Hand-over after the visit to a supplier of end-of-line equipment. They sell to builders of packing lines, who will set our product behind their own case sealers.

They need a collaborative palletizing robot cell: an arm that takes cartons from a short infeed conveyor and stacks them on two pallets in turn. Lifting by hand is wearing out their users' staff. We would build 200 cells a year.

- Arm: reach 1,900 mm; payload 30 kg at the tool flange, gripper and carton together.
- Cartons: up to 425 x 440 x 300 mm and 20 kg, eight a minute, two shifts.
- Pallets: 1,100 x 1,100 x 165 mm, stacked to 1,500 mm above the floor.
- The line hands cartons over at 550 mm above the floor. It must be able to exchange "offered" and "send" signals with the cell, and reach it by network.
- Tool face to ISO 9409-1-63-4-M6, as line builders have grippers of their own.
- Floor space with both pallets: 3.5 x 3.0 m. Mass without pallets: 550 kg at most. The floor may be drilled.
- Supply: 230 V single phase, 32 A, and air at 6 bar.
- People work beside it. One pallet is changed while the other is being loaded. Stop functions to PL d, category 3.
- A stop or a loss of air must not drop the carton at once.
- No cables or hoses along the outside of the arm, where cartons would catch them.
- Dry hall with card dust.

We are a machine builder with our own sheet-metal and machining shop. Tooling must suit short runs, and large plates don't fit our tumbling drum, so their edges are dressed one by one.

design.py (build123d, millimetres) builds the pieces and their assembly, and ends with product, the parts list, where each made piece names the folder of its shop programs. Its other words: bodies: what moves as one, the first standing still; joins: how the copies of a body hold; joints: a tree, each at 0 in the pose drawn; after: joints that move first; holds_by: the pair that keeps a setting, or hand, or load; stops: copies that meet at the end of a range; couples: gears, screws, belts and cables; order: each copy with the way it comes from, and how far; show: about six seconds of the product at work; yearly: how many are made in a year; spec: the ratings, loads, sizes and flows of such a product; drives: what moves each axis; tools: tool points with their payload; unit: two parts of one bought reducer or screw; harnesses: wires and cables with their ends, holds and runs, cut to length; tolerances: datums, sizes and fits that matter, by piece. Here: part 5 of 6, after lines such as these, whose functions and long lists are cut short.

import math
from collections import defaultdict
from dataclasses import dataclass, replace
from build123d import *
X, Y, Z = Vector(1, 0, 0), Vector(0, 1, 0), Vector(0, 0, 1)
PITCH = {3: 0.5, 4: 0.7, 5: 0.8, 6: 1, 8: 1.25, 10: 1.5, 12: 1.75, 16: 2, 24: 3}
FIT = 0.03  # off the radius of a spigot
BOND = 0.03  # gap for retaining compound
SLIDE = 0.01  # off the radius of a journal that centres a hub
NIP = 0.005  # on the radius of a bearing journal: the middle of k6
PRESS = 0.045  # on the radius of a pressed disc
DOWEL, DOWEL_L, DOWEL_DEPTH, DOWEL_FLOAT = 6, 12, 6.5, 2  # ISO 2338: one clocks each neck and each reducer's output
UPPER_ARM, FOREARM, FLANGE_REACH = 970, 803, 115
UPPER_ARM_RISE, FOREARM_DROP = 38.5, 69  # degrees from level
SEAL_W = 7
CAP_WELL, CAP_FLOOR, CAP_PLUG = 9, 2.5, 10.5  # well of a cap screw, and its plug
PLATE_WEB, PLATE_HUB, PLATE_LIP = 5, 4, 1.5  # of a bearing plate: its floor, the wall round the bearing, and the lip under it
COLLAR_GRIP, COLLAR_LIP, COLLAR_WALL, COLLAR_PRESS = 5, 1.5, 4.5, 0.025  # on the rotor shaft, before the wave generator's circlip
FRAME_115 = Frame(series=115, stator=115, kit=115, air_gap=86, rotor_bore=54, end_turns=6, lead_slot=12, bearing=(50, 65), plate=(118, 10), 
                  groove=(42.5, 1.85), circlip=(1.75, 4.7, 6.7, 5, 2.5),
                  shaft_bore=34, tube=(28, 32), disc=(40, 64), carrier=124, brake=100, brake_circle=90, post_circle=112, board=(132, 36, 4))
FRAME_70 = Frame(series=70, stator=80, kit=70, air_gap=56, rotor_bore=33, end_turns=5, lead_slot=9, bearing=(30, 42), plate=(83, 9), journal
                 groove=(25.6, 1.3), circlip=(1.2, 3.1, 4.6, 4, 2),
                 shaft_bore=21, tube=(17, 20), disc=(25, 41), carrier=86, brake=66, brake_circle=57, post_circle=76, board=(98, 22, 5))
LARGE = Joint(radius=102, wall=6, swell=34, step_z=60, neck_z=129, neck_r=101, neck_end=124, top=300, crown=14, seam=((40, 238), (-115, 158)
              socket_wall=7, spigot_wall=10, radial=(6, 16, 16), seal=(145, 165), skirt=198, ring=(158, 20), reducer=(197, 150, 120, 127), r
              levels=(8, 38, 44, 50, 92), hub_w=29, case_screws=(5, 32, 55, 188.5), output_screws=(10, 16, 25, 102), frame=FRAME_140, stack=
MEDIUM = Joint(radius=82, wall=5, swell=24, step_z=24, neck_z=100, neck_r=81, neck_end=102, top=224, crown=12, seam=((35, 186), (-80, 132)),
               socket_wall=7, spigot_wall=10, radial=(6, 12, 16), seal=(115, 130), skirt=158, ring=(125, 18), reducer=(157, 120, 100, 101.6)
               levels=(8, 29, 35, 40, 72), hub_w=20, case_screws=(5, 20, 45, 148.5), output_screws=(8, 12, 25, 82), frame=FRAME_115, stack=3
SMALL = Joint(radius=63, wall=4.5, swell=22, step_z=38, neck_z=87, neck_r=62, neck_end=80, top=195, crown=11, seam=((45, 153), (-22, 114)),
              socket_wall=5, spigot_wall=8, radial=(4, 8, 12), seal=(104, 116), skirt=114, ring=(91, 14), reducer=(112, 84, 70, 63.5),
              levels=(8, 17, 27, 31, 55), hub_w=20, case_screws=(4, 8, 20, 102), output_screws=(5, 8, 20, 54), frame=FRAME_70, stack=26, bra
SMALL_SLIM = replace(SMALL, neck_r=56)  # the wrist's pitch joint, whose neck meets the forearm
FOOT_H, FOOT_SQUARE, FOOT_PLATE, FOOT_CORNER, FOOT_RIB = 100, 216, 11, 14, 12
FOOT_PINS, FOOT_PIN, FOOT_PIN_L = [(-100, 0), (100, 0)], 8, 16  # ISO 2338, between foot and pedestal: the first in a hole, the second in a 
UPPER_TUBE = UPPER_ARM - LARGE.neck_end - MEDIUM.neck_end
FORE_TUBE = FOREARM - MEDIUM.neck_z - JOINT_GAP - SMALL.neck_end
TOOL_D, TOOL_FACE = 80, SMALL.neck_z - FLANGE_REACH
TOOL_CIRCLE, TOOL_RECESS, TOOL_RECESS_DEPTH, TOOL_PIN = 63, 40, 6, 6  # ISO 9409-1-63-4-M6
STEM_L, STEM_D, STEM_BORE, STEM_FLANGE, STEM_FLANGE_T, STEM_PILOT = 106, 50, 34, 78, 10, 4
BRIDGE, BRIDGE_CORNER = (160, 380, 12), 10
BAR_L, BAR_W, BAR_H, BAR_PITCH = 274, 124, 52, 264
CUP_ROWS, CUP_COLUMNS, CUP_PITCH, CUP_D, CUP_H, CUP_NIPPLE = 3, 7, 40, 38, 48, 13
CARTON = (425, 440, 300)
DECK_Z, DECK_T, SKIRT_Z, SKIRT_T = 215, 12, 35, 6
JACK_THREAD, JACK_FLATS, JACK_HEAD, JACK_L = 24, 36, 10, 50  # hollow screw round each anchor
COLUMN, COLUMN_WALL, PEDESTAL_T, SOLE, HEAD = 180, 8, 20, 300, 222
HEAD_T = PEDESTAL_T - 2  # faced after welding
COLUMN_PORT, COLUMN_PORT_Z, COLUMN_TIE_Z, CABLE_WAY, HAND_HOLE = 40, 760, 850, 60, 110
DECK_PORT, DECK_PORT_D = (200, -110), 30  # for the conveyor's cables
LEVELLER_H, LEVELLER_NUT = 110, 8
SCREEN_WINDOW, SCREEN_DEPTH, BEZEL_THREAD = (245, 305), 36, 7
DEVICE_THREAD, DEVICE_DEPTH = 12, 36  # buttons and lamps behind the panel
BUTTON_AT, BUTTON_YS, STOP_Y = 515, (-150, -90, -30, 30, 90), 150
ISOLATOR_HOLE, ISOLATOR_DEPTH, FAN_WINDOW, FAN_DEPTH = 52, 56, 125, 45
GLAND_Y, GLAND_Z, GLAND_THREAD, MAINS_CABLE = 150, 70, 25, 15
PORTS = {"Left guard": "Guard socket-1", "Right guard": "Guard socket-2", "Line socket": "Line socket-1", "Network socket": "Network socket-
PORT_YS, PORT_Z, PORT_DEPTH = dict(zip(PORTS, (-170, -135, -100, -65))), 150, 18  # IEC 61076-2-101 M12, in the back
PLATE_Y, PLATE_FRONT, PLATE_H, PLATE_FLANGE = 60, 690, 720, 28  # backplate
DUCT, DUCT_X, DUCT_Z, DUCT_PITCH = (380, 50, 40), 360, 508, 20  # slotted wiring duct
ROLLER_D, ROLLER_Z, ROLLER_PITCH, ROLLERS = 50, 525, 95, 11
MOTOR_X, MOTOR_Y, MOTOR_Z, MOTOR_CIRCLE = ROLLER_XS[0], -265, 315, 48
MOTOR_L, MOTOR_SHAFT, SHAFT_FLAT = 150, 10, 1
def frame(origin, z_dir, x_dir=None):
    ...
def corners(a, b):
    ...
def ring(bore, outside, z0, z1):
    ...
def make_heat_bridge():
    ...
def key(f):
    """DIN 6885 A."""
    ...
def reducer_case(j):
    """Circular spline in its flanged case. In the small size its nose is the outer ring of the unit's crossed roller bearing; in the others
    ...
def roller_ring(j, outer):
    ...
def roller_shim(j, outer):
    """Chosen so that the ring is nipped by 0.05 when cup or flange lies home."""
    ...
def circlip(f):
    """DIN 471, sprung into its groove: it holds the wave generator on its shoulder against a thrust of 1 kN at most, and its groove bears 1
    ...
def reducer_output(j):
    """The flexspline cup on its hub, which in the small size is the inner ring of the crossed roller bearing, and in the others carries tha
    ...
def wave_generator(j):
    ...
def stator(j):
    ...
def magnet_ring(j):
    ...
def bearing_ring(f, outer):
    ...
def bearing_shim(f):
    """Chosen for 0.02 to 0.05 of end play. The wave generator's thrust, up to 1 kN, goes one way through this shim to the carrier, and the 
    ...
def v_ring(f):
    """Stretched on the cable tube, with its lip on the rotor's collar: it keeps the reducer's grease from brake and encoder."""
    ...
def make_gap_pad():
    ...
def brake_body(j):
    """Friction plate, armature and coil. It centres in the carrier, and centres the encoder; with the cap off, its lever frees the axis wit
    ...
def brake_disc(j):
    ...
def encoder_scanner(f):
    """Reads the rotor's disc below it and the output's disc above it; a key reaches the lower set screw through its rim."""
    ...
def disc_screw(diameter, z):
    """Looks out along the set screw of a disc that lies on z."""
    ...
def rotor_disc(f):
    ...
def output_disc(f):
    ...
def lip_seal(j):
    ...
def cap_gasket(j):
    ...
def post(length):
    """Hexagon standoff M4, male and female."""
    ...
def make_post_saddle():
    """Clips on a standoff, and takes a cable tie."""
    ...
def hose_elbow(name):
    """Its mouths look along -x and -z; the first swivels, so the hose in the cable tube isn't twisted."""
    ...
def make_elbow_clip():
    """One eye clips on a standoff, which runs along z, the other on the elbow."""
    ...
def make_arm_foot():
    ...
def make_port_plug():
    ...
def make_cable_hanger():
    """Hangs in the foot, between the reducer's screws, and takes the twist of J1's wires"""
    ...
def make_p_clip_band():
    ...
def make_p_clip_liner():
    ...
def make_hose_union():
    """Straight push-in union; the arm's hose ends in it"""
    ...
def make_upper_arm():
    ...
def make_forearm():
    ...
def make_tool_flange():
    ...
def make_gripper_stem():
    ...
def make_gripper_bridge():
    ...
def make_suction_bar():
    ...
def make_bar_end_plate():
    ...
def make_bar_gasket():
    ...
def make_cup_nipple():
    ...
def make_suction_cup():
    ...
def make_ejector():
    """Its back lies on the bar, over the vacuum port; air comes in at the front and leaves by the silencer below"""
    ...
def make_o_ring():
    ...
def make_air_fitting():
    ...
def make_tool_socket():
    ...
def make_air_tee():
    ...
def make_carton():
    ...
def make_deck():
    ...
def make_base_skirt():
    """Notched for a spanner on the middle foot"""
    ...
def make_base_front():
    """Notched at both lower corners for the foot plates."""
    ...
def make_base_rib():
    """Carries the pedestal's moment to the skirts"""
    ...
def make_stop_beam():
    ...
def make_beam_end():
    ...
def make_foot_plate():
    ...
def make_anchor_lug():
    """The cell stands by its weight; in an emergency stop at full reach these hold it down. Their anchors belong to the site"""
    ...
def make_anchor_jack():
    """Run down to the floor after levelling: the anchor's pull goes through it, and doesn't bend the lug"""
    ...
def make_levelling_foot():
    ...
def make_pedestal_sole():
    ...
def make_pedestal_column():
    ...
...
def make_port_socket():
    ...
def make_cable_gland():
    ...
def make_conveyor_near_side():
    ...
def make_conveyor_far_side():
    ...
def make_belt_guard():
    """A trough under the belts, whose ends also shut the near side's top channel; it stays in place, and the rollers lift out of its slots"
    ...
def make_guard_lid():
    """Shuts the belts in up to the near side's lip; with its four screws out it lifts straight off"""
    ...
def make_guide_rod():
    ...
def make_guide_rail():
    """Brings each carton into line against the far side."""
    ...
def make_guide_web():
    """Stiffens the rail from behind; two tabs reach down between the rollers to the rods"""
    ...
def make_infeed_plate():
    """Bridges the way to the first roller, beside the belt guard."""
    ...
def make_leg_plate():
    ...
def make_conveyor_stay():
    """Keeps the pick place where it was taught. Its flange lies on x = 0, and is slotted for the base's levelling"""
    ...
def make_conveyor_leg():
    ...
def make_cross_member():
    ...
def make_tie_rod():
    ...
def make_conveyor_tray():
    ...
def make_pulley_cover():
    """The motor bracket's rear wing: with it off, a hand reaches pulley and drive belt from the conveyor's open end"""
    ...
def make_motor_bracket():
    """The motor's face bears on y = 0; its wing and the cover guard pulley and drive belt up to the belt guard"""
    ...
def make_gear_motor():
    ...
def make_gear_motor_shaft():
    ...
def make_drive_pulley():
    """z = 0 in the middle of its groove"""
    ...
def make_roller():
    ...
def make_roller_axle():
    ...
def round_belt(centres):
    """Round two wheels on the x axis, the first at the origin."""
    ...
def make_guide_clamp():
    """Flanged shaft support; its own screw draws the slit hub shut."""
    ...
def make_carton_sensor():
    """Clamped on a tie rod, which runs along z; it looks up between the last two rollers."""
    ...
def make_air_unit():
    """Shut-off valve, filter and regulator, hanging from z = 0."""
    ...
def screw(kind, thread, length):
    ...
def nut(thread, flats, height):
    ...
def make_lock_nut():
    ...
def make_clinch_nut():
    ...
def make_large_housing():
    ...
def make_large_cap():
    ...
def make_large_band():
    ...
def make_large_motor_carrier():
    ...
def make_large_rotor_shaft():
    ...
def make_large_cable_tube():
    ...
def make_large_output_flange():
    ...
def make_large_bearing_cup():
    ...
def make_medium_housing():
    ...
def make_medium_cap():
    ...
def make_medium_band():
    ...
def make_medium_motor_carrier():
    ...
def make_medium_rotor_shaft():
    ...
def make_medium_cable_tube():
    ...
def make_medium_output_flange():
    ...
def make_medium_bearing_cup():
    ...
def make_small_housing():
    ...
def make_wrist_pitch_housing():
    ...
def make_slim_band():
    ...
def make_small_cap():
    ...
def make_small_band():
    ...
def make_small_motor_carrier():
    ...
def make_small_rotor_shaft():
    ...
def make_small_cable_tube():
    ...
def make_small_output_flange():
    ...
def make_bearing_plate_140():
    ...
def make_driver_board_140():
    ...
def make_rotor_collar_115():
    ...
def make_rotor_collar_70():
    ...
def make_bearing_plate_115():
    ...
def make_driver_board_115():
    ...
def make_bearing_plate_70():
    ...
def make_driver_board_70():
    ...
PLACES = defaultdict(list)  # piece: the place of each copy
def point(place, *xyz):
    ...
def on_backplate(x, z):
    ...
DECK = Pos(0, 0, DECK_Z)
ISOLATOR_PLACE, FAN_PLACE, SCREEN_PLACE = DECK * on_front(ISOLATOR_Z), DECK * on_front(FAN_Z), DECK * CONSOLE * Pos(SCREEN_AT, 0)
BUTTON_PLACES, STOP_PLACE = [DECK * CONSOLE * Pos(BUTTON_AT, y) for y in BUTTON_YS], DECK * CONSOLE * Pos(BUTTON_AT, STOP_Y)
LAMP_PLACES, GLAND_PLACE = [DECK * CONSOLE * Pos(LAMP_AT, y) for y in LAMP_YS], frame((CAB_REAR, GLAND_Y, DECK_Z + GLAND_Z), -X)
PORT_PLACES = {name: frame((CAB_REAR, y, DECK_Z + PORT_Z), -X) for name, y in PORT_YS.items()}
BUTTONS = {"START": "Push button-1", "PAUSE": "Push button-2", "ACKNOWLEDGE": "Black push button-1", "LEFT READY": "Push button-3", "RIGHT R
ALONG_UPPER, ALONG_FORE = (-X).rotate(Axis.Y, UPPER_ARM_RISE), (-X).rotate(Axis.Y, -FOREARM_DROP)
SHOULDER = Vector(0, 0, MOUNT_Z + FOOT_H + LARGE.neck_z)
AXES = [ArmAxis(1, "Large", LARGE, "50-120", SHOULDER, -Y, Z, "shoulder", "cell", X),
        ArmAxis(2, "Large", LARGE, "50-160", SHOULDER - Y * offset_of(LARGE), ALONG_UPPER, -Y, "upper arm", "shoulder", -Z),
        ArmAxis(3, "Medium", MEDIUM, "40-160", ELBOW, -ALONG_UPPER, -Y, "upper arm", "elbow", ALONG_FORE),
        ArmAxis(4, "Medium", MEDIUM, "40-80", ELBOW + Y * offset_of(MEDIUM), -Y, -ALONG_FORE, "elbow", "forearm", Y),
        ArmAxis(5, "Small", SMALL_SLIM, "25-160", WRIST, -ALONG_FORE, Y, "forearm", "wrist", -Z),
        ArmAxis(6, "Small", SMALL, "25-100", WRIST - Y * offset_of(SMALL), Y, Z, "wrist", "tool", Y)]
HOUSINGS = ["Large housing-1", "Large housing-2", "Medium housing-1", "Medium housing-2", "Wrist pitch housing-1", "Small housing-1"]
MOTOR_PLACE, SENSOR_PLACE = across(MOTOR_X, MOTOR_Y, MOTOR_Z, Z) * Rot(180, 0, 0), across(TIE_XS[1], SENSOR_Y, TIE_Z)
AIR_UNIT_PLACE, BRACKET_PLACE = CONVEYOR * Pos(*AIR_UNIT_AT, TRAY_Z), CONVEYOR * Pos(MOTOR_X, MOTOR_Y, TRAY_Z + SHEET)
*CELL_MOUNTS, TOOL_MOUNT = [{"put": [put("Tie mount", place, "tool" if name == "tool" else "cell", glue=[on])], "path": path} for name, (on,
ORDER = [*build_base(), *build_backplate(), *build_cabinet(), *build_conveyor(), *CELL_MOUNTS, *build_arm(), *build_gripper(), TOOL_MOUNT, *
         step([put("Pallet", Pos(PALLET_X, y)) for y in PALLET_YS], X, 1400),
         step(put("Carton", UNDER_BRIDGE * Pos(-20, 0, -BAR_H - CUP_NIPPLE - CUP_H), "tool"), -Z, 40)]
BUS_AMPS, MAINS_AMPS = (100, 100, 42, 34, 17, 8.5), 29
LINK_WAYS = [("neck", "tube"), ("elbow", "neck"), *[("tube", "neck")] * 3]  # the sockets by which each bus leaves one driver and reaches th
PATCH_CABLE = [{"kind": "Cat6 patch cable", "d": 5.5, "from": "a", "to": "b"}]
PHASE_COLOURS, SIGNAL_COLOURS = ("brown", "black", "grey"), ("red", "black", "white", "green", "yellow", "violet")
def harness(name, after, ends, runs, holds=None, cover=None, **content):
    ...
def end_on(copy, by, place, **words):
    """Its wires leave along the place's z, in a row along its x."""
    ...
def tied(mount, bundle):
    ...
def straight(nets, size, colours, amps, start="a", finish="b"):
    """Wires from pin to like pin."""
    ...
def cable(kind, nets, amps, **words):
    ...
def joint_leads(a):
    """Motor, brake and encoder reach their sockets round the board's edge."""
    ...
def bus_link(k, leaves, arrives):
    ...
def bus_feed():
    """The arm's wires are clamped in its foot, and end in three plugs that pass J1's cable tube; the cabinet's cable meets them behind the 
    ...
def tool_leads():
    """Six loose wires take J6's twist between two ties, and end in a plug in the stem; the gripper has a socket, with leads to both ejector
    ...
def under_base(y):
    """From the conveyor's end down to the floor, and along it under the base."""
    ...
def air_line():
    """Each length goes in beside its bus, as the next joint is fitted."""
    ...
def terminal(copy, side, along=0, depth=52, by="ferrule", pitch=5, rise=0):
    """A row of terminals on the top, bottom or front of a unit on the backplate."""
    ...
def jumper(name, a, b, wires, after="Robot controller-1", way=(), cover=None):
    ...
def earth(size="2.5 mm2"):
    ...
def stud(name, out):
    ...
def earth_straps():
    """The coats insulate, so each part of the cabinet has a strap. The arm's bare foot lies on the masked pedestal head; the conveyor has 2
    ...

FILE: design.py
def power_wiring():
    mains = lambda stage, size="6 mm2 flex", amps=MAINS_AMPS: straight((f"L{stage}", f"N{stage}"), size, ("brown", "blue"), amps)
    heavy = lambda *nets: straight(nets, "25 mm2 silicone", SIGNAL_COLOURS, BUS_AMPS[0])
    poles = lambda *where: terminal(*where, pitch=8)
    switch = lambda spot, way: end_on("Isolator-1", "ferrule", ISOLATOR_PLACE * frame(spot, way, X), pitch=8)
    outside = {"by": "open", "at": point(GLAND_PLACE, 0, 0, 70), "out": X}
    cord = harness("Mains cord", "@cabinet", {"a": outside, "b": terminal("Mains terminals-1", "bottom", pitch=8)},
                   [["a", "gland", "cord", (PLATE_FRONT + 15, PLATE_Y + 40, DECK_Z + 40), (PLATE_FRONT + 10, PLATE_Y - 40, DECK_Z + 130), (660, PLATE_Y - 52, DECK_Z + 270), "b"]],
                   {"gland": {"by": "Cable gland-1", "at": point(GLAND_PLACE, 0, 0, 6), "along": X}, "cord": tied("cord", MAINS_CABLE)},
                   cables=cable("3x6 rubber mains cable", {"L": "brown", "N": "blue", "PE": "green-yellow"}, MAINS_AMPS, d=MAINS_CABLE))
    return [cord,
            jumper("Isolator feed", poles("Mains terminals-1", "top", 8), switch((0, 1 - ISOLATOR_HOLE / 2, -42), -Y), mains(""), "@cabinet"),
            jumper("Breaker feed", switch((0, -15, -ISOLATOR_DEPTH), -Z), poles("Main breaker-1", "bottom"), mains(1), "@cabinet"),
            jumper("Filter feed", poles("Main breaker-1", "top"), poles("Mains filter-1", "top"), mains(2)),
            jumper("Contactor feed", poles("Mains filter-1", "bottom", -14, 62), poles("Contactor-1", "bottom", 5, 62), mains(3)),
            jumper("Contactor link", poles("Contactor-1", "top"), poles("Contactor-2", "top"), mains(4)),
            jumper("Drive supply feed", poles("Contactor-2", "bottom", 10, 62), poles("Drive supply-1", "top", -70), mains(5)),
            jumper("Control breaker feed", terminal("Mains filter-1", "bottom", 10, 56), terminal("Control breaker-1", "top", 10, 56), mains(3, "4 mm2 flex", 1.5)),
            jumper("Logic supply feed", terminal("Control breaker-1", "bottom"), terminal("Logic supply-1", "bottom"), mains(6, "1 mm2", 1.5)),
            jumper("Plate earth", terminal("Mains terminals-1", "top", 10, 20), stud("plate", Z), earth("6 mm2 flex")),
            jumper("Shell earth", terminal("Mains terminals-1", "front", 10), stud("shell", -Z), earth("6 mm2 flex"), "@cabinet"),
            jumper("Filter earth", terminal("Mains terminals-1", "top", -12, 20), terminal("Mains filter-1", "bottom", 18, 20), earth("6 mm2 flex")),
            jumper("Drive supply earth", terminal("Mains terminals-1", "bottom", 0, 20), terminal("Drive supply-1", "top", 110, 20), earth("6 mm2 flex")),
            jumper("Logic supply earth", terminal("Mains terminals-1", "bottom", -14, 20), terminal("Logic supply-1", "bottom", 15, 20), earth("1 mm2"), way=[point(on_backplate(565, 305), 0, 0, 20)]),
            jumper("Bus breaker feed", terminal("Drive supply-1", "top", -120, 40, pitch=18), terminal("Bus breaker-1", "bottom", 0, 40, pitch=18), heavy("DC+", "DC-")),
            jumper("48 V link", terminal("Bus breaker-1", "top", 0, 55, pitch=18), terminal("Robot controller-1", "top", 60, 70, pitch=18), heavy("+48V", "GND")),
            jumper("Arm fuses feed", terminal("Robot controller-1", "bottom", -60, 28, pitch=18), terminal("Arm fuses-1", "top", 0, 28, pitch=18), heavy("+48V", "GND")),
            jumper("Chopper", terminal("Braking resistor-1", "top", 55, 30, pitch=18), terminal("Robot controller-1", "bottom", 40, 45, pitch=18), heavy("+48V", "CHOP"))]


def stop_wiring():
    """The feeds of gates and brakes pass the safety relay, and the controller hands them straight on to its arm socket. Its safe outputs come back in pairs, with test pulses."""
    front = lambda copy, along, rise: terminal(copy, "front", along, pitch=4, rise=rise)
    return [jumper("Stop fuse feed", front("Bus breaker-1", 12, 16), front("Stop fuse-1", 0, 10), straight(["+48V"], "2.5 mm2 silicone", ["red"], 2.4)),
            jumper("Stop feed", terminal("Stop fuse-1", "top"), front("Safety relay-1", 14, -16), straight(["STOP 48V"], "0.75 mm2", ["red"], 2.4)),
            jumper("Stop lines", front("Safety relay-1", 0, -16), front("Robot controller-1", 98, 24), straight(("STO", "HOLD"), "0.75 mm2", ("yellow", "violet"), 2)),
            jumper("Safe signals", terminal("Robot controller-1", "front", 55, pitch=3.5, rise=24), terminal("Safety relay-1", "front", -31, pitch=3.5, rise=-16),
                   straight([*[f"{net} {k}" for net in ("ARM OK", "LEFT CLEAR", "RIGHT CLEAR") for k in (1, 2)], "HALT 2"], "0.5 mm2", ["yellow"] * 7, 0.1), cover="ties"),
            jumper("Thermostat", terminal("Braking resistor-1", "front", 72, by="lead"), front("Safety relay-1", -14, -16), straight(("T11", "T12"), "0.5 mm2 silicone", ["white"] * 2, 0.1),
                   way=[point(on_backplate(300, z), 0, 0, 112) for z in (330, 480)])]


def control_wiring():
    """The 24 V wires lie in the duct between both rails."""
    ends = {name: terminal(copy, side, along, DUCT[2] / 2, pitch=3.5) for name, copy, side, along in (
        ("supply", "Logic supply-1", "top", 18), ("k1", "Contactor-1", "bottom", -17), ("k2", "Contactor-2", "bottom", -10), ("relay", "Safety relay-1", "bottom", 5),
        ("robot", "Robot controller-1", "top", 40), ("plc", "PLC-1", "bottom", -10))}
    first, *middle, last = ends
    holds = {f"by {name}": {"at": point(on_backplate(ends[name]["at"].X + 16, DUCT_Z), 0, 0, DUCT[2] / 2), "along": -X} for name in middle}
    forks = list(holds)
    slot = lambda name: point(on_backplate(ends[name]["at"].X, DUCT_Z - 15 * ends[name]["out"].Z), 0, 0, DUCT[2] / 2)
    runs = [[first, slot(first), forks[0]], *[{"via": pair, "in": "Wiring duct-1"} for pair in zip(forks, forks[1:])],
            [forks[-1], slot(last) + (X - Z) * 15, slot(last), last], *[[fork, slot(name), name] for fork, name in zip(forks, middle)]]
    lines = [(net, f"supply.{2 * k + pin}", f"{unit}.{pin}", amps) for k, (unit, amps) in enumerate((("relay", 1), ("robot", 1.5), ("plc", 1))) for pin, net in ((1, "+24V"), (2, "0V"))]
    lines += [("K1", "relay.3", "k1.1", 0.3), ("0V", "relay.4", "k1.2", 0.3), ("K2", "relay.5", "k2.1", 0.3), ("0V", "relay.6", "k2.2", 0.3), ("HALT 1", "relay.7", "robot.3", 0.1),
              ("RESET", "plc.3", "k1.3", 0.1), ("K1 OPEN", "k1.4", "k2.3", 0.1), ("BOTH OPEN", "k2.4", "relay.8", 0.1),  # a welded contactor bars the reset
              ("RUN", "plc.4", "robot.4", 0.1), ("READY", "robot.5", "plc.5", 0.1), ("GUARD 24V", "supply.7", "relay.9", 1)]
    return harness("Control", "Robot controller-1", ends, runs, holds, wires=[[net, a, b, "0.75 mm2 " + ("white" if net == "0V" else "blue"), amps] for net, a, b, amps in lines])


def console_wiring():
    under = lambda s, y, depth: point(DECK * CONSOLE, s, y, -depth)
    device = lambda copy, place: end_on(copy, "screw", place * frame((0, 0, -DEVICE_DEPTH), -Z, X), pitch=4)
    pair = lambda net, k, end, common: [[common, f"plc.{2 * k + 1}", f"{end}.1", "0.25 mm2 white", 0.1], [net, f"plc.{2 * k + 2}", f"{end}.2", "0.25 mm2 blue", 0.1]]
    buttons = {net: device(copy, place) for (net, copy), place in zip(BUTTONS.items(), BUTTON_PLACES)}
    forks = {f"fork {k}": {"at": under(BUTTON_AT - 25, y - 20, DEVICE_DEPTH + 22), "along": Y} for k, y in enumerate(BUTTON_YS[:-1], 1)}
    trunk = [*forks, list(buttons)[-1]]
    lamps = {net: device(f"{piece}-{k}", place) for piece, nets in (("Pallet lamp", ("LEFT LAMP", "RIGHT LAMP")), ("Status lamp", ("RUNNING", "FAULT")))
             for k, (net, place) in enumerate(zip(nets, PLACES[piece]), 1)}
    screen = lambda by, y: end_on("Touchscreen-1", by, SCREEN_PLACE * frame((0, y, -SCREEN_DEPTH), -Z, X))
    low_volts = lambda amps: straight(("+24V", "0V"), "0.75 mm2", ("blue", "white"), amps)
    return [harness("Buttons", "@cabinet", {"plc": terminal("PLC-1", "top", 40, pitch=3.5), **buttons}, [{"via": ["plc", under(330, -172, 70), "buttons", trunk[0]], "cover": "ties"}, *zip(trunk, trunk[1:]), *zip(forks, buttons)],
                    {"buttons": tied("buttons", 5), **forks}, wires=[wire for k, net in enumerate(buttons) for wire in pair(net, k, net, "+24V")]),
            harness("Lamps", "@cabinet", {"plc": terminal("PLC-1", "top", -20, pitch=3.5), **lamps}, [{"via": ["plc", "lamps"], "cover": "ties"}, *[["lamps", net] for net in lamps]], {"lamps": tied("lamps", 4.5)},
                    wires=[wire for k, net in enumerate(lamps) for wire in pair(net, k, net, "0V")]),
            harness("Stop button", "@cabinet", {"a": terminal("Safety relay-1", "top"), "b": device("Emergency stop-1", STOP_PLACE)}, [["a", under(260, 60, 130), "stop", "b"]], {"stop": tied("stop", 4.2)}, "ties",
                    wires=straight(("S11", "S12", "S21", "S22"), "0.5 mm2", ["blue"] * 4, 0.1)),
            jumper("Screen supply", terminal("Logic supply-1", "front", -15), screen("pluggable 5.08 2", -70), low_volts(1.1), "@cabinet", [(475, -85, DECK_Z + 600)]),
            harness("Screen data", "@cabinet", {"a": terminal("Robot controller-1", "front", 80, by="RJ45"), "b": screen("RJ45", -120)}, [["a", (380, -115, DECK_Z + 600), "b"]],
                    cables=PATCH_CABLE),
            harness("PLC data", "Robot controller-1", {"a": terminal("Robot controller-1", "front", 25, by="RJ45"), "b": terminal("PLC-1", "front", 58, by="RJ45")}, [["a", "b"]], cables=PATCH_CABLE),
            jumper("Conveyor drive feed", terminal("Logic supply-1", "front", -15, rise=-22), terminal("Conveyor drive-1", "front", rise=-18), low_volts(4)),
            jumper("Conveyor command", terminal("PLC-1", "bottom", 50, 60, pitch=3.5), terminal("Conveyor drive-1", "top", 0, 84, pitch=3.5),
                   straight(("ROLL", "CREEP", "JAMMED"), "0.5 mm2", ["blue"] * 3, 0.1), way=[point(on_backplate(x, DUCT_Z + 15), 0, 0, 100) for x in (310, 410)]),
            jumper("Fan", terminal("Logic supply-1", "front", 15), end_on("Filter fan-1", "lead", FAN_PLACE * frame((-54, 54, -FAN_DEPTH), -Z, X)), low_volts(0.3), "@cabinet")]


def port_wiring():
    """Sockets for the site: at each pallet an area scanner and a stop button, the conveyor upstream, and the network."""
    guard = lambda side: dict(zip(("GUARD 24V", "0V", *[f"{side} {net}" for net in ("OSSD1", "OSSD2", "S11", "S12", "S21", "S22")]), ("white", "brown", "green", "yellow", "grey", "pink", "blue", "red")))
    line = dict(zip(("+24V", "SEND", "0V", "OFFERED"), ("brown", "white", "blue", "black")))
    leads = {**{f"{side} guard": (terminal("Safety relay-1", "front", along, pitch=4, rise=14), cable("8x0.25 grey cable", guard(side.upper()), 0.5)) for side, along in (("Left", -22), ("Right", 22))},
             "Line socket": (terminal("PLC-1", "front", -20), cable("4x0.34 grey cable", line, 0.1)),
             "Network socket": (terminal("Robot controller-1", "front", -20, by="RJ45"), PATCH_CABLE)}
    return [harness(name, CELL_MOUNTS[-1]["put"][0], {"a": end_on(PORTS[name], "lead", PORT_PLACES[name] * frame((0, 0, -PORT_DEPTH), -Z)), "b": end},
                    [["a", (-110, PORT_YS[name] - 10, DECK_Z + 300), name, end["at"] + Vector(-50, -115 if end["at"].X < 300 else -85), "b"]], {name: tied(name, 6)}, cables=cables)
            for name, (end, cables) in leads.items()]


def conveyor_cable(name, end, unit, lane, kind, nets, amps, across_jacket):
    """lane: its place in the deck's grommet."""
    x, y = DECK_PORT[0] + lane[0], DECK_PORT[1] + lane[1]
    way = [*under_base(y + lane[1] + lane[0] * 5), (x - 25, y, 25), (x, y, DECK_Z - 40), (x, y, DECK_Z + 40), (unit["at"].X, y, unit["at"].Z - 60)]
    return harness(name, "@conveyor", {"a": end, "b": unit}, [["a", name, *way, "b"]], {name: tied(name, across_jacket)}, cables=cable(kind, nets, amps))


HARNESSES = [*power_wiring(), *earth_straps(), control_wiring(), *stop_wiring(), *console_wiring(), *port_wiring(),
             conveyor_cable("Conveyor motor", end_on("Gear motor-1", "lead", MOTOR_PLACE * frame((0, 0, -MOTOR_L), -Z, X)), terminal("Conveyor drive-1", "front", pitch=3.5, rise=12), (0, -5),
                            "6x0.5 grey cable", {"M+": "brown", "M-": "white", "+24V": "pink", "0V": "grey", "TRACK A": "green", "TRACK B": "yellow"}, 3, 7),
             conveyor_cable("Carton sensor", end_on("Carton sensor-1", "lead", SENSOR_PLACE * frame((-60, 5, 0), -X, Y)), terminal("PLC-1", "front", 40), (0, 5),
                            "3x0.34 grey cable", {"+24V": "brown", "0V": "blue", "CARTON": "black"}, 0.1, 6),
             conveyor_cable("Air switch", end_on("Air unit-1", "lead", AIR_UNIT_PLACE * frame((55, 25, -15), Y)), terminal("PLC-1", "front", 15), (-7, 0),
                            "3x0.34 grey cable", {"+24V": "brown", "0V": "blue", "AIR": "black"}, 0.1, 6),
             *[lead for a in AXES for lead in joint_leads(a)], *bus_feed(), *[bus_link(k, *sockets) for k, sockets in enumerate(LINK_WAYS, 1)], *tool_leads(), *air_line()]


def copies(piece, shape):
    return [place * shape for place in PLACES[piece]]


if __name__ == "__main__":
    assembly = Compound(children=[
        *copies("Deck", make_deck()),  # Deck
        *copies("Base skirt", make_base_skirt()),  # Base skirt
        *copies("Base rib", make_base_rib()),  # Base rib
        *copies("Base front", make_base_front()),  # Base front
        *copies("Stop beam", make_stop_beam()),  # Stop beam
        *copies("Beam end", make_beam_end()),  # Beam end
        *copies("Foot plate", make_foot_plate()),  # Foot plate
        *copies("Anchor lug", make_anchor_lug()),  # Anchor lug
        *copies("Anchor jack", make_anchor_jack()),  # Anchor jack
        *copies("Levelling foot", make_levelling_foot()),  # Levelling foot
        *copies("Pedestal sole", make_pedestal_sole()),  # Pedestal sole
        *copies("Pedestal column", make_pedestal_column()),  # Pedestal column
        *copies("Pedestal head", make_pedestal_head()),  # Pedestal head
        *copies("Roof seal", make_roof_seal()),  # Roof seal
        *copies("Foot dowel", ring(0, FOOT_PIN, 0, FOOT_PIN_L)),  # Foot dowel
        *copies("Deck grommet", grommet(DECK_PORT_D, DECK_T)),  # Deck grommet
        *copies("Column grommet", grommet(COLUMN_PORT, COLUMN_WALL)),  # Column grommet
        *copies("Backplate", make_backplate()),  # Backplate
        *copies("Backplate stay", make_backplate_stay()),  # Backplate stay
        *copies("Wiring duct", make_wiring_duct()),  # Wiring duct
        *copies("Tie mount", make_tie_mount()),  # Tie mount
        *copies("Earth stud", make_earth_stud()),  # Earth stud
        *copies("Post saddle", make_post_saddle()),  # Post saddle
        *copies("Cap plug", ring(0, CAP_PLUG, -2, 0)),  # Cap plug
        *copies("DIN rail", make_din_rail()),  # DIN rail
        *copies("Mains terminals", rail_unit("Mains terminals")),  # Mains terminals
        *copies("Main breaker", rail_unit("Main breaker")),  # Main breaker
        *copies("Control breaker", rail_unit("Control breaker")),  # Control breaker
        *copies("Bus breaker", rail_unit("Bus breaker")),  # Bus breaker
        *copies("Stop fuse", rail_unit("Stop fuse")),  # Stop fuse
        *copies("Conveyor drive", rail_unit("Conveyor drive")),  # Conveyor drive
        *copies("Mains filter", rail_unit("Mains filter")),  # Mains filter
        *copies("Contactor", rail_unit("Contactor")),  # Contactor
        *copies("Safety relay", rail_unit("Safety relay")),  # Safety relay
        *copies("PLC", rail_unit("PLC")),  # PLC
        *copies("Logic supply", rail_unit("Logic supply")),  # Logic supply
        *copies("Robot controller", rail_unit("Robot controller")),  # Robot controller
        *copies("Drive supply", plate_unit("Drive supply")),  # Drive supply
        *copies("Braking resistor", plate_unit("Braking resistor")),  # Braking resistor
        *copies("Arm fuses", plate_unit("Arm fuses")),  # Arm fuses
        *copies("Door side", make_door_side()),  # Door side
        *copies("Vent side", make_vent_side()),  # Vent side
        *copies("Near console edge", make_near_console_edge()),  # Near console edge
        *copies("Far console edge", make_far_console_edge()),  # Far console edge
        *copies("Cabinet hood", make_cabinet_hood()),  # Cabinet hood
        *copies("Cabinet back", make_cabinet_back()),  # Cabinet back
        *copies("Door", make_door()),  # Door
        *copies("Door rib", make_door_rib()),  # Door rib
        *copies("Door stop", make_door_stop()),  # Door stop
        *copies("Door jamb", make_door_jamb()),  # Door jamb
        *copies("Door seal", make_door_seal()),  # Door seal
        *copies("Panel jamb", make_panel_jamb()),  # Panel jamb
        *copies("Vent panel", make_vent_panel()),  # Vent panel
        *copies("Panel hook", make_panel_hook()),  # Panel hook
        *copies("Hinge pin", make_hinge_pin()),  # Hinge pin
        *copies("Hinge socket", make_hinge_socket()),  # Hinge socket
        *copies("Latch", make_latch()),  # Latch
        *copies("Latch tongue", make_latch_tongue()),  # Latch tongue
        *copies("Touchscreen", make_touchscreen()),  # Touchscreen
        *copies("Touchscreen glass", make_touchscreen_glass()),  # Touchscreen glass
        *copies("Isolator", make_isolator()),  # Isolator
        *copies("Isolator handle", make_isolator_handle()),  # Isolator handle
        *copies("Filter fan", make_filter_fan()),  # Filter fan
        *copies("Push button", make_push_button()),  # Push button
        *copies("Black push button", make_push_button()),  # Black push button
        *copies("Emergency stop", make_emergency_stop()),  # Emergency stop
        *copies("Pallet lamp", make_pallet_lamp()),  # Pallet lamp
        *copies("Status lamp", make_status_lamp()),  # Status lamp
        *copies("Cable gland", make_cable_gland()),  # Cable gland
        *copies("Guard socket", make_port_socket()),  # Guard socket
        *copies("Line socket", make_port_socket()),  # Line socket
        *copies("Network socket", make_port_socket()),  # Network socket
        *copies("Panel nut M16", nut(16, 19, 4)),  # Panel nut M16
        *copies("Panel nut M22", nut(22, 27, 4)),  # Panel nut M22
        *copies("Panel nut M25", nut(25, 32, 4)),  # Panel nut M25
        *copies("Arm foot", make_arm_foot()),  # Arm foot
        *copies("Port plug", make_port_plug()),  # Port plug
        *copies("Cable hanger", make_cable_hanger()),  # Cable hanger
        *copies("P-clip band", make_p_clip_band()),  # P-clip band
        *copies("P-clip liner", make_p_clip_liner()),  # P-clip liner
        *copies("Hose union", make_hose_union()),  # Hose union
        *copies("Large housing", make_large_housing()),  # Large housing
        *copies("Large cap", make_large_cap()),  # Large cap
        *copies("Large band", make_large_band()),  # Large band
        *copies("Large motor carrier", make_large_motor_carrier()),  # Large motor carrier
        *copies("Large rotor shaft", make_large_rotor_shaft()),  # Large rotor shaft
        *copies("Large cable tube", make_large_cable_tube()),  # Large cable tube
        *copies("Large output flange", make_large_output_flange()),  # Large output flange
        *copies("Large bearing cup", make_large_bearing_cup()),  # Large bearing cup
        *copies("Large main bearing inner ring", roller_ring(LARGE, False)),  # Large main bearing inner ring
        *copies("Large main bearing outer ring", roller_ring(LARGE, True)),  # Large main bearing outer ring
        *copies("Large main bearing inner shim", roller_shim(LARGE, False)),  # Large main bearing inner shim
        *copies("Large main bearing outer shim", roller_shim(LARGE, True)),  # Large main bearing outer shim
        *copies("Reducer 50-120 case", reducer_case(LARGE)),  # Reducer 50-120 case
        *copies("Reducer 50-120 output", reducer_output(LARGE)),  # Reducer 50-120 output
        *copies("Reducer 50-120 wave generator", wave_generator(LARGE)),  # Reducer 50-120 wave generator
        *copies("Reducer 50-160 case", reducer_case(LARGE)),  # Reducer 50-160 case
        *copies("Reducer 50-160 output", reducer_output(LARGE)),  # Reducer 50-160 output
        *copies("Reducer 50-160 wave generator", wave_generator(LARGE)),  # Reducer 50-160 wave generator
        *copies("Large stator", stator(LARGE)),  # Large stator
        *copies("Large rotor magnets", magnet_ring(LARGE)),  # Large rotor magnets
        *copies("Large brake", brake_body(LARGE)),  # Large brake
        *copies("Large brake disc", brake_disc(LARGE)),  # Large brake disc
        *copies("Large lip seal", lip_seal(LARGE)),  # Large lip seal
        *copies("Large cap gasket", cap_gasket(LARGE)),  # Large cap gasket
        *copies("Medium housing", make_medium_housing()),  # Medium housing
        *copies("Medium cap", make_medium_cap()),  # Medium cap
        *copies("Medium band", make_medium_band()),  # Medium band
        *copies("Medium motor carrier", make_medium_motor_carrier()),  # Medium motor carrier
        *copies("Medium rotor shaft", make_medium_rotor_shaft()),  # Medium rotor shaft
        *copies("Medium cable tube", make_medium_cable_tube()),  # Medium cable tube
        *copies("Medium output flange", make_medium_output_flange()),  # Medium output flange
        *copies("Medium bearing cup", make_medium_bearing_cup()),  # Medium bearing cup
        *copies("Medium main bearing inner ring", roller_ring(MEDIUM, False)),  # Medium main bearing inner ring
        *copies("Medium main bearing outer ring", roller_ring(MEDIUM, True)),  # Medium main bearing outer ring
        *copies("Medium main bearing inner shim", roller_shim(MEDIUM, False)),  # Medium main bearing inner shim
        *copies("Medium main bearing outer shim", roller_shim(MEDIUM, True)),  # Medium main bearing outer shim
        *copies("Reducer 40-160 case", reducer_case(MEDIUM)),  # Reducer 40-160 case
        *copies("Reducer 40-160 output", reducer_output(MEDIUM)),  # Reducer 40-160 output
        *copies("Reducer 40-160 wave generator", wave_generator(MEDIUM)),  # Reducer 40-160 wave generator
        *copies("Reducer 40-80 case", reducer_case(MEDIUM)),  # Reducer 40-80 case
        *copies("Reducer 40-80 output", reducer_output(MEDIUM)),  # Reducer 40-80 output
        *copies("Reducer 40-80 wave generator", wave_generator(MEDIUM)),  # Reducer 40-80 wave generator
        *copies("Medium stator", stator(MEDIUM)),  # Medium stator
        *copies("Medium rotor magnets", magnet_ring(MEDIUM)),  # Medium rotor magnets
        *copies("Medium brake", brake_body(MEDIUM)),  # Medium brake
        *copies("Medium brake disc", brake_disc(MEDIUM)),  # Medium brake disc
        *copies("Medium lip seal", lip_seal(MEDIUM)),  # Medium lip seal
        *copies("Medium cap gasket", cap_gasket(MEDIUM)),  # Medium cap gasket
        *copies("Small housing", make_small_housing()),  # Small housing
        *copies("Wrist pitch housing", make_wrist_pitch_housing()),  # Wrist pitch housing
        *copies("Slim band", make_slim_band()),  # Slim band
        *copies("Small cap", make_small_cap()),  # Small cap
        *copies("Small band", make_small_band()),  # Small band
        *copies("Small motor carrier", make_small_motor_carrier()),  # Small motor carrier
        *copies("Small rotor shaft", make_small_rotor_shaft()),  # Small rotor shaft
        *copies("Small cable tube", make_small_cable_tube()),  # Small cable tube
        *copies("Small output flange", make_small_output_flange()),  # Small output flange
        *copies("Reducer 25-160 case", reducer_case(SMALL)),  # Reducer 25-160 case
        *copies("Reducer 25-160 output", reducer_output(SMALL)),  # Reducer 25-160 output
        *copies("Reducer 25-160 wave generator", wave_generator(SMALL)),  # Reducer 25-160 wave generator
        *copies("Reducer 25-100 case", reducer_case(SMALL)),  # Reducer 25-100 case
        *copies("Reducer 25-100 output", reducer_output(SMALL)),  # Reducer 25-100 output
        *copies("Reducer 25-100 wave generator", wave_generator(SMALL)),  # Reducer 25-100 wave generator
        *copies("Small stator", stator(SMALL)),  # Small stator
        *copies("Small rotor magnets", magnet_ring(SMALL)),  # Small rotor magnets
        *copies("Small brake", brake_body(SMALL)),  # Small brake
        *copies("Small brake disc", brake_disc(SMALL)),  # Small brake disc
        *copies("Small lip seal", lip_seal(SMALL)),  # Small lip seal
        *copies("Small cap gasket", cap_gasket(SMALL)),  # Small cap gasket
        *copies("Bearing plate 140", make_bearing_plate_140()),  # Bearing plate 140
        *copies("Driver board 140", make_driver_board_140()),  # Driver board 140
        *copies("Bearing plate 115", make_bearing_plate_115()),  # Bearing plate 115
        *copies("Driver board 115", make_driver_board_115()),  # Driver board 115
        *copies("Rotor bearing 115 inner ring", bearing_ring(FRAME_115, False)),  # Rotor bearing 115 inner ring
        *copies("Rotor bearing 115 outer ring", bearing_ring(FRAME_115, True)),  # Rotor bearing 115 outer ring
        *copies("Encoder 115 scanner", encoder_scanner(FRAME_115)),  # Encoder 115 scanner
        *copies("Encoder 115 rotor disc", rotor_disc(FRAME_115)),  # Encoder 115 rotor disc
        *copies("Encoder 115 output disc", output_disc(FRAME_115)),  # Encoder 115 output disc
        *copies("Bearing shim 115", bearing_shim(FRAME_115)),  # Bearing shim 115
        *copies("Rotor collar 115", make_rotor_collar_115()),  # Rotor collar 115
        *copies("Circlip 45", circlip(FRAME_115)),  # Circlip 45
        *copies("V-ring 115", v_ring(FRAME_115)),  # V-ring 115
        *copies("Key 4", key(FRAME_115)),  # Key 4
        *copies("Bearing plate 70", make_bearing_plate_70()),  # Bearing plate 70
        *copies("Driver board 70", make_driver_board_70()),  # Driver board 70
        *copies("Rotor bearing 70 inner ring", bearing_ring(FRAME_70, False)),  # Rotor bearing 70 inner ring
        *copies("Rotor bearing 70 outer ring", bearing_ring(FRAME_70, True)),  # Rotor bearing 70 outer ring
        *copies("Encoder 70 scanner", encoder_scanner(FRAME_70)),  # Encoder 70 scanner
        *copies("Encoder 70 rotor disc", rotor_disc(FRAME_70)),  # Encoder 70 rotor disc
        *copies("Encoder 70 output disc", output_disc(FRAME_70)),  # Encoder 70 output disc
        *copies("Bearing shim 70", bearing_shim(FRAME_70)),  # Bearing shim 70
        *copies("Rotor collar 70", make_rotor_collar_70()),  # Rotor collar 70
        *copies("Circlip 27", circlip(FRAME_70)),  # Circlip 27
        *copies("V-ring 70", v_ring(FRAME_70)),  # V-ring 70
        *copies("Key 3", key(FRAME_70)),  # Key 3
        *copies("Heat bridge", make_heat_bridge()),  # Heat bridge
        *copies("Gap pad", make_gap_pad()),  # Gap pad
        *copies("Upper arm", make_upper_arm()),  # Upper arm
        *copies("Forearm", make_forearm()),  # Forearm
        *copies("Tool flange", make_tool_flange()),  # Tool flange
        *copies("Gripper stem", make_gripper_stem()),  # Gripper stem
        *copies("Gripper bridge", make_gripper_bridge()),  # Gripper bridge
        *copies("Suction bar", make_suction_bar()),  # Suction bar
        *copies("Bar end plate", make_bar_end_plate()),  # Bar end plate
        *copies("Bar gasket", make_bar_gasket()),  # Bar gasket
        *copies("Suction cup nipple", make_cup_nipple()),  # Suction cup nipple
        *copies("Suction cup", make_suction_cup()),  # Suction cup
        *copies("Ejector", make_ejector()),  # Ejector

        *copies("O-ring", make_o_ring()),  # O-ring
        *copies("Air fitting", make_air_fitting()),  # Air fitting
        *copies("Air tee", make_air_tee()),  # Air tee
        *copies("Hose elbow", hose_elbow("Hose elbow")),  # Hose elbow
        *copies("Reducing elbow", hose_elbow("Reducing elbow")),  # Reducing elbow
        *copies("Thin hose elbow", hose_elbow("Thin hose elbow")),  # Thin hose elbow
        *copies("Elbow clip", make_elbow_clip()),  # Elbow clip
        *copies("Tool socket", make_tool_socket()),  # Tool socket
        *copies("Dowel pin", ring(0, TOOL_PIN, 0, 16)),  # Dowel pin
        *copies("Joint dowel", ring(0, DOWEL, 0, DOWEL_L)),  # Joint dowel
        *copies("Conveyor near side", make_conveyor_near_side()),  # Conveyor near side
        *copies("Conveyor far side", make_conveyor_far_side()),  # Conveyor far side
        *copies("Conveyor leg", make_conveyor_leg()),  # Conveyor leg
        *copies("Leg plate", make_leg_plate()),  # Leg plate
        *copies("Conveyor stay", make_conveyor_stay()),  # Conveyor stay
        *copies("Cross member", make_cross_member()),  # Cross member
        *copies("Motor bracket", make_motor_bracket()),  # Motor bracket
        *copies("Belt guard", make_belt_guard()),  # Belt guard
        *copies("Guard lid", make_guard_lid()),  # Guard lid
        *copies("Pulley cover", make_pulley_cover()),  # Pulley cover
        *copies("Guide rail", make_guide_rail()),  # Guide rail
        *copies("Guide web", make_guide_web()),  # Guide web
        *copies("Infeed plate", make_infeed_plate()),  # Infeed plate
        *copies("Guide rod", make_guide_rod()),  # Guide rod
        *copies("Guide clamp", make_guide_clamp()),  # Guide clamp
        *copies("Tie rod", make_tie_rod()),  # Tie rod
        *copies("Conveyor tray", make_conveyor_tray()),  # Conveyor tray
        *copies("Drive pulley", make_drive_pulley()),  # Drive pulley
        *copies("Gear motor", make_gear_motor()),  # Gear motor
        *copies("Gear motor shaft", make_gear_motor_shaft()),  # Gear motor shaft
        *copies("Roller", make_roller()),  # Roller
        *copies("Roller axle", make_roller_axle()),  # Roller axle
        *copies("Drive belt", round_belt(ROLLER_Z - MOTOR_Z)),  # Drive belt
        *copies("Roller belt", round_belt(ROLLER_PITCH)),  # Roller belt
        *copies("Carton sensor", make_carton_sensor()),  # Carton sensor
        *copies("Air unit", make_air_unit()),  # Air unit
        *copies("Pallet", make_pallet()),  # Pallet
        *copies("Carton", make_carton()),  # Carton
        *copies("Standoff M4x30", post(30)),  # Standoff M4x30
        *copies("Standoff M4x35", post(35)),  # Standoff M4x35
        *copies("Standoff M4x40", post(40)),  # Standoff M4x40
        *copies("Standoff M4x45", post(45)),  # Standoff M4x45
        *copies("Standoff M4x50", post(50)),  # Standoff M4x50
        *copies("Standoff M4x55", post(55)),  # Standoff M4x55
        *copies("Standoff M4x70", post(70)),  # Standoff M4x70
        *copies("Nut M16", nut(16, 24, LEVELLER_NUT)),  # Nut M16
        *copies("Nut M4", nut(4, 7, 3.2)),  # Nut M4
        *copies("Lock nut", make_lock_nut()),  # Lock nut
        *copies("Clinch nut", make_clinch_nut()),  # Clinch nut
        *copies("Clinch stud", ring(0, 5, 0, 18)),  # Clinch stud
        *copies("Cap screw M4x20", screw("Cap", 4, 20)),  # Cap screw M4x20
        *copies("Cap screw M4x25", screw("Cap", 4, 25)),  # Cap screw M4x25
        *copies("Cap screw M4x30", screw("Cap", 4, 30)),  # Cap screw M4x30
        *copies("Cap screw M4x40", screw("Cap", 4, 40)),  # Cap screw M4x40
        *copies("Cap screw M5x12", screw("Cap", 5, 12)),  # Cap screw M5x12
        *copies("Cap screw M5x20", screw("Cap", 5, 20)),  # Cap screw M5x20
        *copies("Cap screw M5x45", screw("Cap", 5, 45)),  # Cap screw M5x45
        *copies("Cap screw M5x55", screw("Cap", 5, 55)),  # Cap screw M5x55
        *copies("Cap screw M6x12", screw("Cap", 6, 12)),  # Cap screw M6x12
        *copies("Cap screw M6x16", screw("Cap", 6, 16)),  # Cap screw M6x16
        *copies("Cap screw M6x20", screw("Cap", 6, 20)),  # Cap screw M6x20
        *copies("Cap screw M8x25", screw("Cap", 8, 25)),  # Cap screw M8x25
        *copies("Cap screw M10x25", screw("Cap", 10, 25)),  # Cap screw M10x25
        *copies("Cap screw M12x35", screw("Cap", 12, 35)),  # Cap screw M12x35
        *copies("Button screw M4x6", screw("Button", 4, 6)),  # Button screw M4x6
        *copies("Button screw M4x8", screw("Button", 4, 8)),  # Button screw M4x8
        *copies("Button screw M4x20", screw("Button", 4, 20)),  # Button screw M4x20
        *copies("Countersunk screw M4x12", screw("Countersunk", 4, 12)),  # Countersunk screw M4x12
        *copies("Countersunk screw M6x16", screw("Countersunk", 6, 16)),  # Countersunk screw M6x16
        *copies("Set screw M3x6", screw("Set", 3, 6)),  # Set screw M3x6
        *copies("Set screw M5x8", screw("Set", 5, 8)),  # Set screw M5x8
    ])


# ================================================================ the product
# The castings are solution treated and aged to T6 before they are machined
S235, GALVANISED, ALUMINIUM, CAST, STRIP = "mild steel S235", "galvanised steel DX51D", "aluminium 6061-T6", "aluminium A356", "aluminium 5052-H32"
WHITE, BLACK, ANODISED, ANODISED_BLACK = "#e8eae8 paint", "#333333 paint", "anodised aluminium", "#3a3a3a anodised"
# N m that each reducer bears: at 2,000 rpm for its whole life, as the mean of a cycle, and at a start or stop
REDUCER_TORQUES = {"50-120": (688, 1057, 1404), "50-160": (688, 1096, 1534), "40-160": (382, 586, 841), "40-80": (268, 369, 675), "25-160": (87, 140, 229), "25-100": (87, 140, 204)}
# At J2's peak the stretched arm tilts J1's bearing with 1,545 N m, which with the weight is as 22 kN; at J3's peak that of J4 has 757 N m, as 14 kN: static safeties of 4.5 and 3.5.
MAIN_BEARINGS = {"Large": "crossed roller bearing 120 x 180 x 25, split outer ring, static rating 100 kN", "Medium": "crossed roller bearing 100 x 140 x 16, split outer ring, static rating 48.6 kN"}
REDUCER_BUILDS = {"50": "without output bearing", "40": "without output bearing", "25": "crossed roller bearing of pitch circle 70 for a moment of 156 N m"}
REDUCERS = {unit: "strain wave reducer, high-torque hollow unit {}, {} to 1, {} N m, mean load to {} N m, {}".format(*unit.split("-"), *limits[:2], REDUCER_BUILDS[unit[:2]])
            for unit, limits in REDUCER_TORQUES.items()}
MOTOR_TORQUES, MOTOR_PEAK, EFFICIENCY = {"Large": 10.5, "Medium": 4.3, "Small": 1.25}, 2.2, 0.7
MOTORS = {"Large": "frameless torque motor 146 x 55, bore 54, 10.5 N m, 48 V 3000 W", "Medium": "frameless torque motor 115 x 37, bore 54, 4.3 N m, 48 V 1000 W",
          "Small": "frameless torque motor 80 x 26, bore 33, 1.25 N m, 48 V 400 W"}
BRAKES = {"Large": "spring-applied brake 14 N m, 48 V, bore 45, hand release", "Medium": "spring-applied brake 6 N m, 48 V, bore 45, hand release", "Small": "spring-applied brake 1.5 N m, 48 V, bore 27, hand release"}
ENCODERS = {115: "dual absolute encoder 20 bit, RS-485, bores 40 and 32, output hub on its own ball bearing", 70: "dual absolute encoder 20 bit, RS-485, bores 25 and 20, output hub on its own ball bearing"}
HINGE, DOOR_LATCH = "concealed weld-on hinge with removable pin 6 mm", "flush cabinet latch with folding handle, key lock and adjustable grip"
TOUCHSCREEN, MAIN_SWITCH = "panel touchscreen 15 inch, 24 V 25 W", "rotary mains isolator switch 2-pole 40 A"
LINED_CLIP = "rubber-lined P-clip DIN 3016, 16 x 12, for M5"
CUP = "bellows suction cup 38 mm, 2.5 folds, silicone, G1/8 male with flow restrictor 0.8, 38 N"
GEAR_MOTOR, CONVEYOR_ROLLER = "planetary gear motor 24 V 60 W, 130 rpm, 3 N m, with encoder", "grooved conveyor roller 50 x 637 with ball bearings and 12 mm axle"


def made(name, material, finish, **words):
    return {"folder": name.lower().replace(" ", "_"), "material": material, "finish": finish, **words}


def bought(name, material, finish, grams, **words):
    return {"bought": name, "material": material, "finish": finish, "grams": grams, **words}


def torques(a):
    """What motor and reducer together give at an axis. At top speed, with a weakened field, J2 still gives 1,000 N m, J3 330 and J5 89."""
    geared, (_, mean, peak) = MOTOR_TORQUES[a.size] * a.ratio * EFFICIENCY, REDUCER_TORQUES[a.unit]
    return {"rated": min(int(geared), mean), "peak": min(int(MOTOR_PEAK * geared), peak)}


def male(diameter, pitch, start, end):
    return {"male": True, "d": diameter, "pitch": pitch, "from": [0, 0, start], "to": [0, 0, end]}


def females(thread, places, depth):
    return [{"male": False, "d": thread, "pitch": PITCH[thread], "from": place.position, "to": point(place, 0, 0, -depth)} for place in places]


def disc_thread(f, bore, z):
    return females(3, [disc_screw(f.disc[1], z)], (f.disc[1] - bore) / 2)


def bezel_threads(a, b):
    return females(4, [frame((x, y, 0), -Z) for x, y in corners(a, b)], BEZEL_THREAD)


# Within these ranges the arm can reach its cabinet and the conveyor: the controller's zones keep it off them.
# There are no hard stops: the ranges are safety-rated limits, which the controller checks on both encoders of each joint.
# The cap of J2 sweeps 440 round J1, from 1,350 above the floor: the near pallet begins 460 from that axis.
LINKS = ["cell", "shoulder", "upper arm", "elbow", "forearm", "wrist", "tool"]
TRAVELS = [(Z, 0, 175, 120), (Y, 90 - UPPER_ARM_RISE, 175, 120), (Y, UPPER_ARM_RISE + FOREARM_DROP, 160, 120),
           (ALONG_FORE, 0, 175, 180), (Y, 90 - FOREARM_DROP, 175, 180), (Z, 0, 175, 180)]


def carry(swing, reach, height, turn, roll=0):
    """Joint values that put the wrist at a reach and height with the carton level."""
    rise = height - SHOULDER.Z
    span = math.hypot(reach, rise)
    upper = math.atan2(rise, reach) + math.acos((UPPER_ARM ** 2 + span ** 2 - FOREARM ** 2) / (2 * UPPER_ARM * span))
    fore = math.atan2(rise - UPPER_ARM * math.sin(upper), reach - UPPER_ARM * math.cos(upper))
    lift, tilt = math.degrees(upper) - UPPER_ARM_RISE, math.degrees(fore) + FOREARM_DROP
    return {"J1": swing, "J2": round(lift, 2), "J3": round(tilt - lift, 2), "J4": roll, "J5": round(-tilt, 2), "J6": turn}


def fits(*features, **words):
    """Round faces about z, each (radius, z, band), or (radius, z, band, roughness)."""
    return {"general": "ISO 2768-mK", **words, "features": [{"at": [0, r, z], **dict(zip(("size", "ra"), more))} for r, z, *more in features]}


def tolerances():
    """Every seat that centres a reducer, a motor, an encoder or a link."""
    pilot = lambda j, lift=0: (j.reducer[2] / 2, lift + j.out_z + 0.7, "H7")
    land = lambda j, lift=0: (j.land / 2, lift + 5, "h9", 0.8)
    spigot_fit = lambda j, z: (j.socket_r - FIT, z, "h7")
    table = {"Upper arm": fits(spigot_fit(LARGE, -3), spigot_fit(MEDIUM, UPPER_TUBE + 3)), "Forearm": fits((MEDIUM.socket_r, 3, "H7"), spigot_fit(SMALL_SLIM, FORE_TUBE + 2)),
             "Arm foot": fits(pilot(LARGE, FOOT_H), land(LARGE, FOOT_H)), "Tool flange": fits(pilot(SMALL), land(SMALL), (TOOL_RECESS / 2, TOOL_FACE + 3, "H7"), (TOOL_D / 2, TOOL_FACE + 10, "h8")),
             "Gripper stem": fits((TOOL_RECESS / 2 - FIT, 2, "h7")), "Pedestal head": fits(datums=[[0, HEAD / 2 - 10, HEAD_T]])}
    table["Pedestal head"]["features"] += [{"at": [x, y, HEAD_T - 4], "size": "H7", "position": 0.05} for x, y in FOOT_PINS]
    table["Arm foot"]["features"].append({"at": [*FOOT_PINS[0], 4], "size": "H7"})
    for a, shell in zip(AXES, HOUSINGS):
        j, f = a.joint, a.joint.frame
        seal = (j.seal_r, SEAL_W / 2, "H8")
        if j.rollers:
            table[f"{a.size} bearing cup"] = fits(seal, (j.rollers[1] / 2, j.race_zs[0] + 5, "H7"))
        seats = table[shell[:-2]] = fits((j.ring[0] / 2, j.seat_z + 5, "H7"), *[seal] * (not j.rollers), datums=[[j.skirt / 2 - 2, 0, j.seat_z], [j.ring[0] / 2, 0, j.seat_z + 5]])
        seats["features"].append({"at": [j.neck_end - 3, j.socket_r, j.neck_z], "size": "H7"})
        table[f"{a.size} motor carrier"] = fits((j.ring[0] / 2 - FIT, j.seat_z + 5, "h6"), (j.reducer[1] / 2, j.seat_z + 5, "H6"), (f.plate[0] / 2, j.back_z + 5, "H6"),
                                                (f.stator / 2 + BOND, j.stack_z + 5, "H7"), (f.bearing[1] / 2, j.wall_z + 4, "H7"), (f.bearing[1] / 2 - 2, j.brake_z - 1.5, "H7"))
        table[f"{a.size} rotor shaft"] = fits(*[(f.bearing[0] / 2 + NIP, z, "js6") for z in (j.front_z - 4, j.wall_z + 4)], *[(f.journal / 2 - SLIDE, z, "h6") for z in j.key_levels],
                                              (f.rotor_bore / 2 - BOND, j.stack_z + 5, "h7"), (f.disc[0] / 2 - SLIDE, j.encoder_z + 2, "h6"))
        table[f"{a.size} cable tube"] = fits((f.tube[1] / 2 - 2 * SLIDE, j.encoder_z, "h7"))
        table[f"{a.size} output flange"] = fits(pilot(j), land(j), (j.socket_r - FIT, -4, "h6"))
        table[f"Bearing plate {f.series}"] = fits((f.plate[0] / 2 + PRESS, 5, "h6"), (f.bearing[1] / 2, PLATE_WEB - 4, "H7"))
        table[f"Rotor collar {f.kit}"] = fits((f.journal / 2 - SLIDE - COLLAR_PRESS, 4, "H6"))
    return table


WRIST_OVER_CARTON = FLANGE_REACH + STEM_L + BRIDGE[2] + BAR_H + CUP_NIPPLE + CUP_H + CARTON[2]
PICK_SWING, PICK_REACH, PICK_Z = 8.7, 1020, ROLLER_Z + ROLLER_D / 2 + WRIST_OVER_CARTON  # over the conveyor's lane

product = {
    "name": "Collaborative palletizing robot cell",
    "yearly": 200,
    "pieces": {
        "Deck": made("Deck", S235, BLACK),
        "Base skirt": made("Base skirt", S235, BLACK),
        "Base rib": made("Base rib", S235, BLACK),
        "Base front": made("Base front", S235, BLACK),
        "Stop beam": made("Stop beam", S235, BLACK),
        "Beam end": made("Beam end", S235, BLACK),
        "Foot plate": made("Foot plate", S235, WHITE),
        "Anchor lug": made("Anchor lug", S235, BLACK),
        "Anchor jack": bought("hollow levelling screw M24 x 40, bore 14", "steel", "zinc steel", 150, threads=[male(JACK_THREAD, PITCH[JACK_THREAD], JACK_L, JACK_HEAD)]),
        "Levelling foot": bought("levelling foot M16 x 90, base 100", "steel", "zinc steel", 700, threads=[male(16, 2, LEVELLER_H, 19)]),
        "Pedestal sole": made("Pedestal sole", S235, WHITE),
        "Pedestal column": made("Pedestal column", S235, WHITE),
        "Pedestal head": made("Pedestal head", S235, WHITE),
        "Roof seal": bought("self-adhesive EPDM foam sealing strip 10 x 6, 950 long", "foam", "black rubber", 9),
        "Foot dowel": {"bought": "ISO2338 8x16"},
        "Deck grommet": bought("rubber grommet for a hole of 30 in 12 mm", "rubber", "black rubber", 6),
        "Column grommet": bought("rubber grommet for a hole of 40 in 8 mm", "rubber", "black rubber", 7),
        "Backplate": made("Backplate", GALVANISED, "zinc steel"),
        "Backplate stay": made("Backplate stay", S235, WHITE),
        "Wiring duct": bought("slotted wiring duct 50 x 40, 380 long", "PVC", "grey plastic", 45),
        "Tie mount": bought("self-adhesive cable tie mount 19 x 19", "PA6", "black plastic", 0.9),
        "Earth stud": bought("earthing weld stud M6 x 12 with toothed washer and nut", "steel", "copper", 6),
        "Post saddle": bought("clip-on cable tie saddle for a 7 mm standoff", "PA6", "white plastic", 0.9),
        "Cap plug": bought("soft blanking plug 10.5 x 2", "silicone rubber", "#2e2e2e plastic", 0.2),
        "DIN rail": bought("DIN rail EN 60715 35 x 7.5", "steel", "zinc steel", 200),
        "Mains terminals": bought("DIN rail terminal blocks L, N, PE, 10 mm2", "PA6", "grey plastic", 70),
        "Main breaker": bought("circuit breaker 2-pole C32 230 V", "PA6", "white plastic", 220),
        "Control breaker": bought("circuit breaker 2-pole C4 230 V", "PA6", "white plastic", 220),
        "Bus breaker": bought("circuit breaker 2-pole B100 125 V DC", "PA6", "white plastic", 330),
        "Stop fuse": bought("DIN rail fuse terminal with fuse 5 x 20, 3.15 A", "PA6", "grey plastic", 25),
        "Conveyor drive": bought("DC motor controller 24 V 10 A for DIN rail, with ramps, current limit, braking and encoder input", "PA6", "grey plastic", 140),
        "Mains filter": bought("mains filter 230 V 32 A for DIN rail", "aluminium", "aluminium", 600),
        "Contactor": bought("safety contactor 40 A, coil 24 V DC, mirror contact", "PA6", "grey plastic", 480),
        "Safety relay": bought("modular configurable safety relay 24 V, PL e, ten two-channel inputs, two instant outputs, four relay outputs 60 V DC 4 A, each with its own delay", "PA6", "yellow plastic", 580),
        "PLC": bought("PLC 24 V, 32 inputs, 32 outputs, Ethernet", "PA6", "dark grey plastic", 450),
        "Logic supply": bought("DIN rail power supply 230 V to 24 V 10 A, electronically fused outputs: two of 6 A, five of 2 A", "aluminium", "aluminium", 950),
        "Robot controller": bought("safety-rated robot controller 24 V, PL d category 3, with CANopen Safety master, three two-channel safe outputs, three Ethernet ports and 48 V brake chopper 150 A", "aluminium", "dark grey paint", 2200),
        "Drive supply": bought("enclosed power supply 230 V to 48 V 6000 W, with its own fans", "aluminium", "aluminium", 8000),
        "Braking resistor": bought("braking resistor 0.43 ohm 600 W, aluminium case, with thermostat", "aluminium", "aluminium", 1500),
        "Arm fuses": bought("covered fuse block 125 A with negative bar, six ways, fuses 20 A 80 V DC", "PA6", "black plastic", 260),
        "Door side": made("Door side", S235, WHITE),
        "Vent side": made("Vent side", S235, WHITE),
        "Near console edge": made("Near console edge", S235, WHITE),
        "Far console edge": made("Far console edge", S235, WHITE),
        "Cabinet hood": made("Cabinet hood", S235, WHITE),
        "Cabinet back": made("Cabinet back", S235, WHITE),
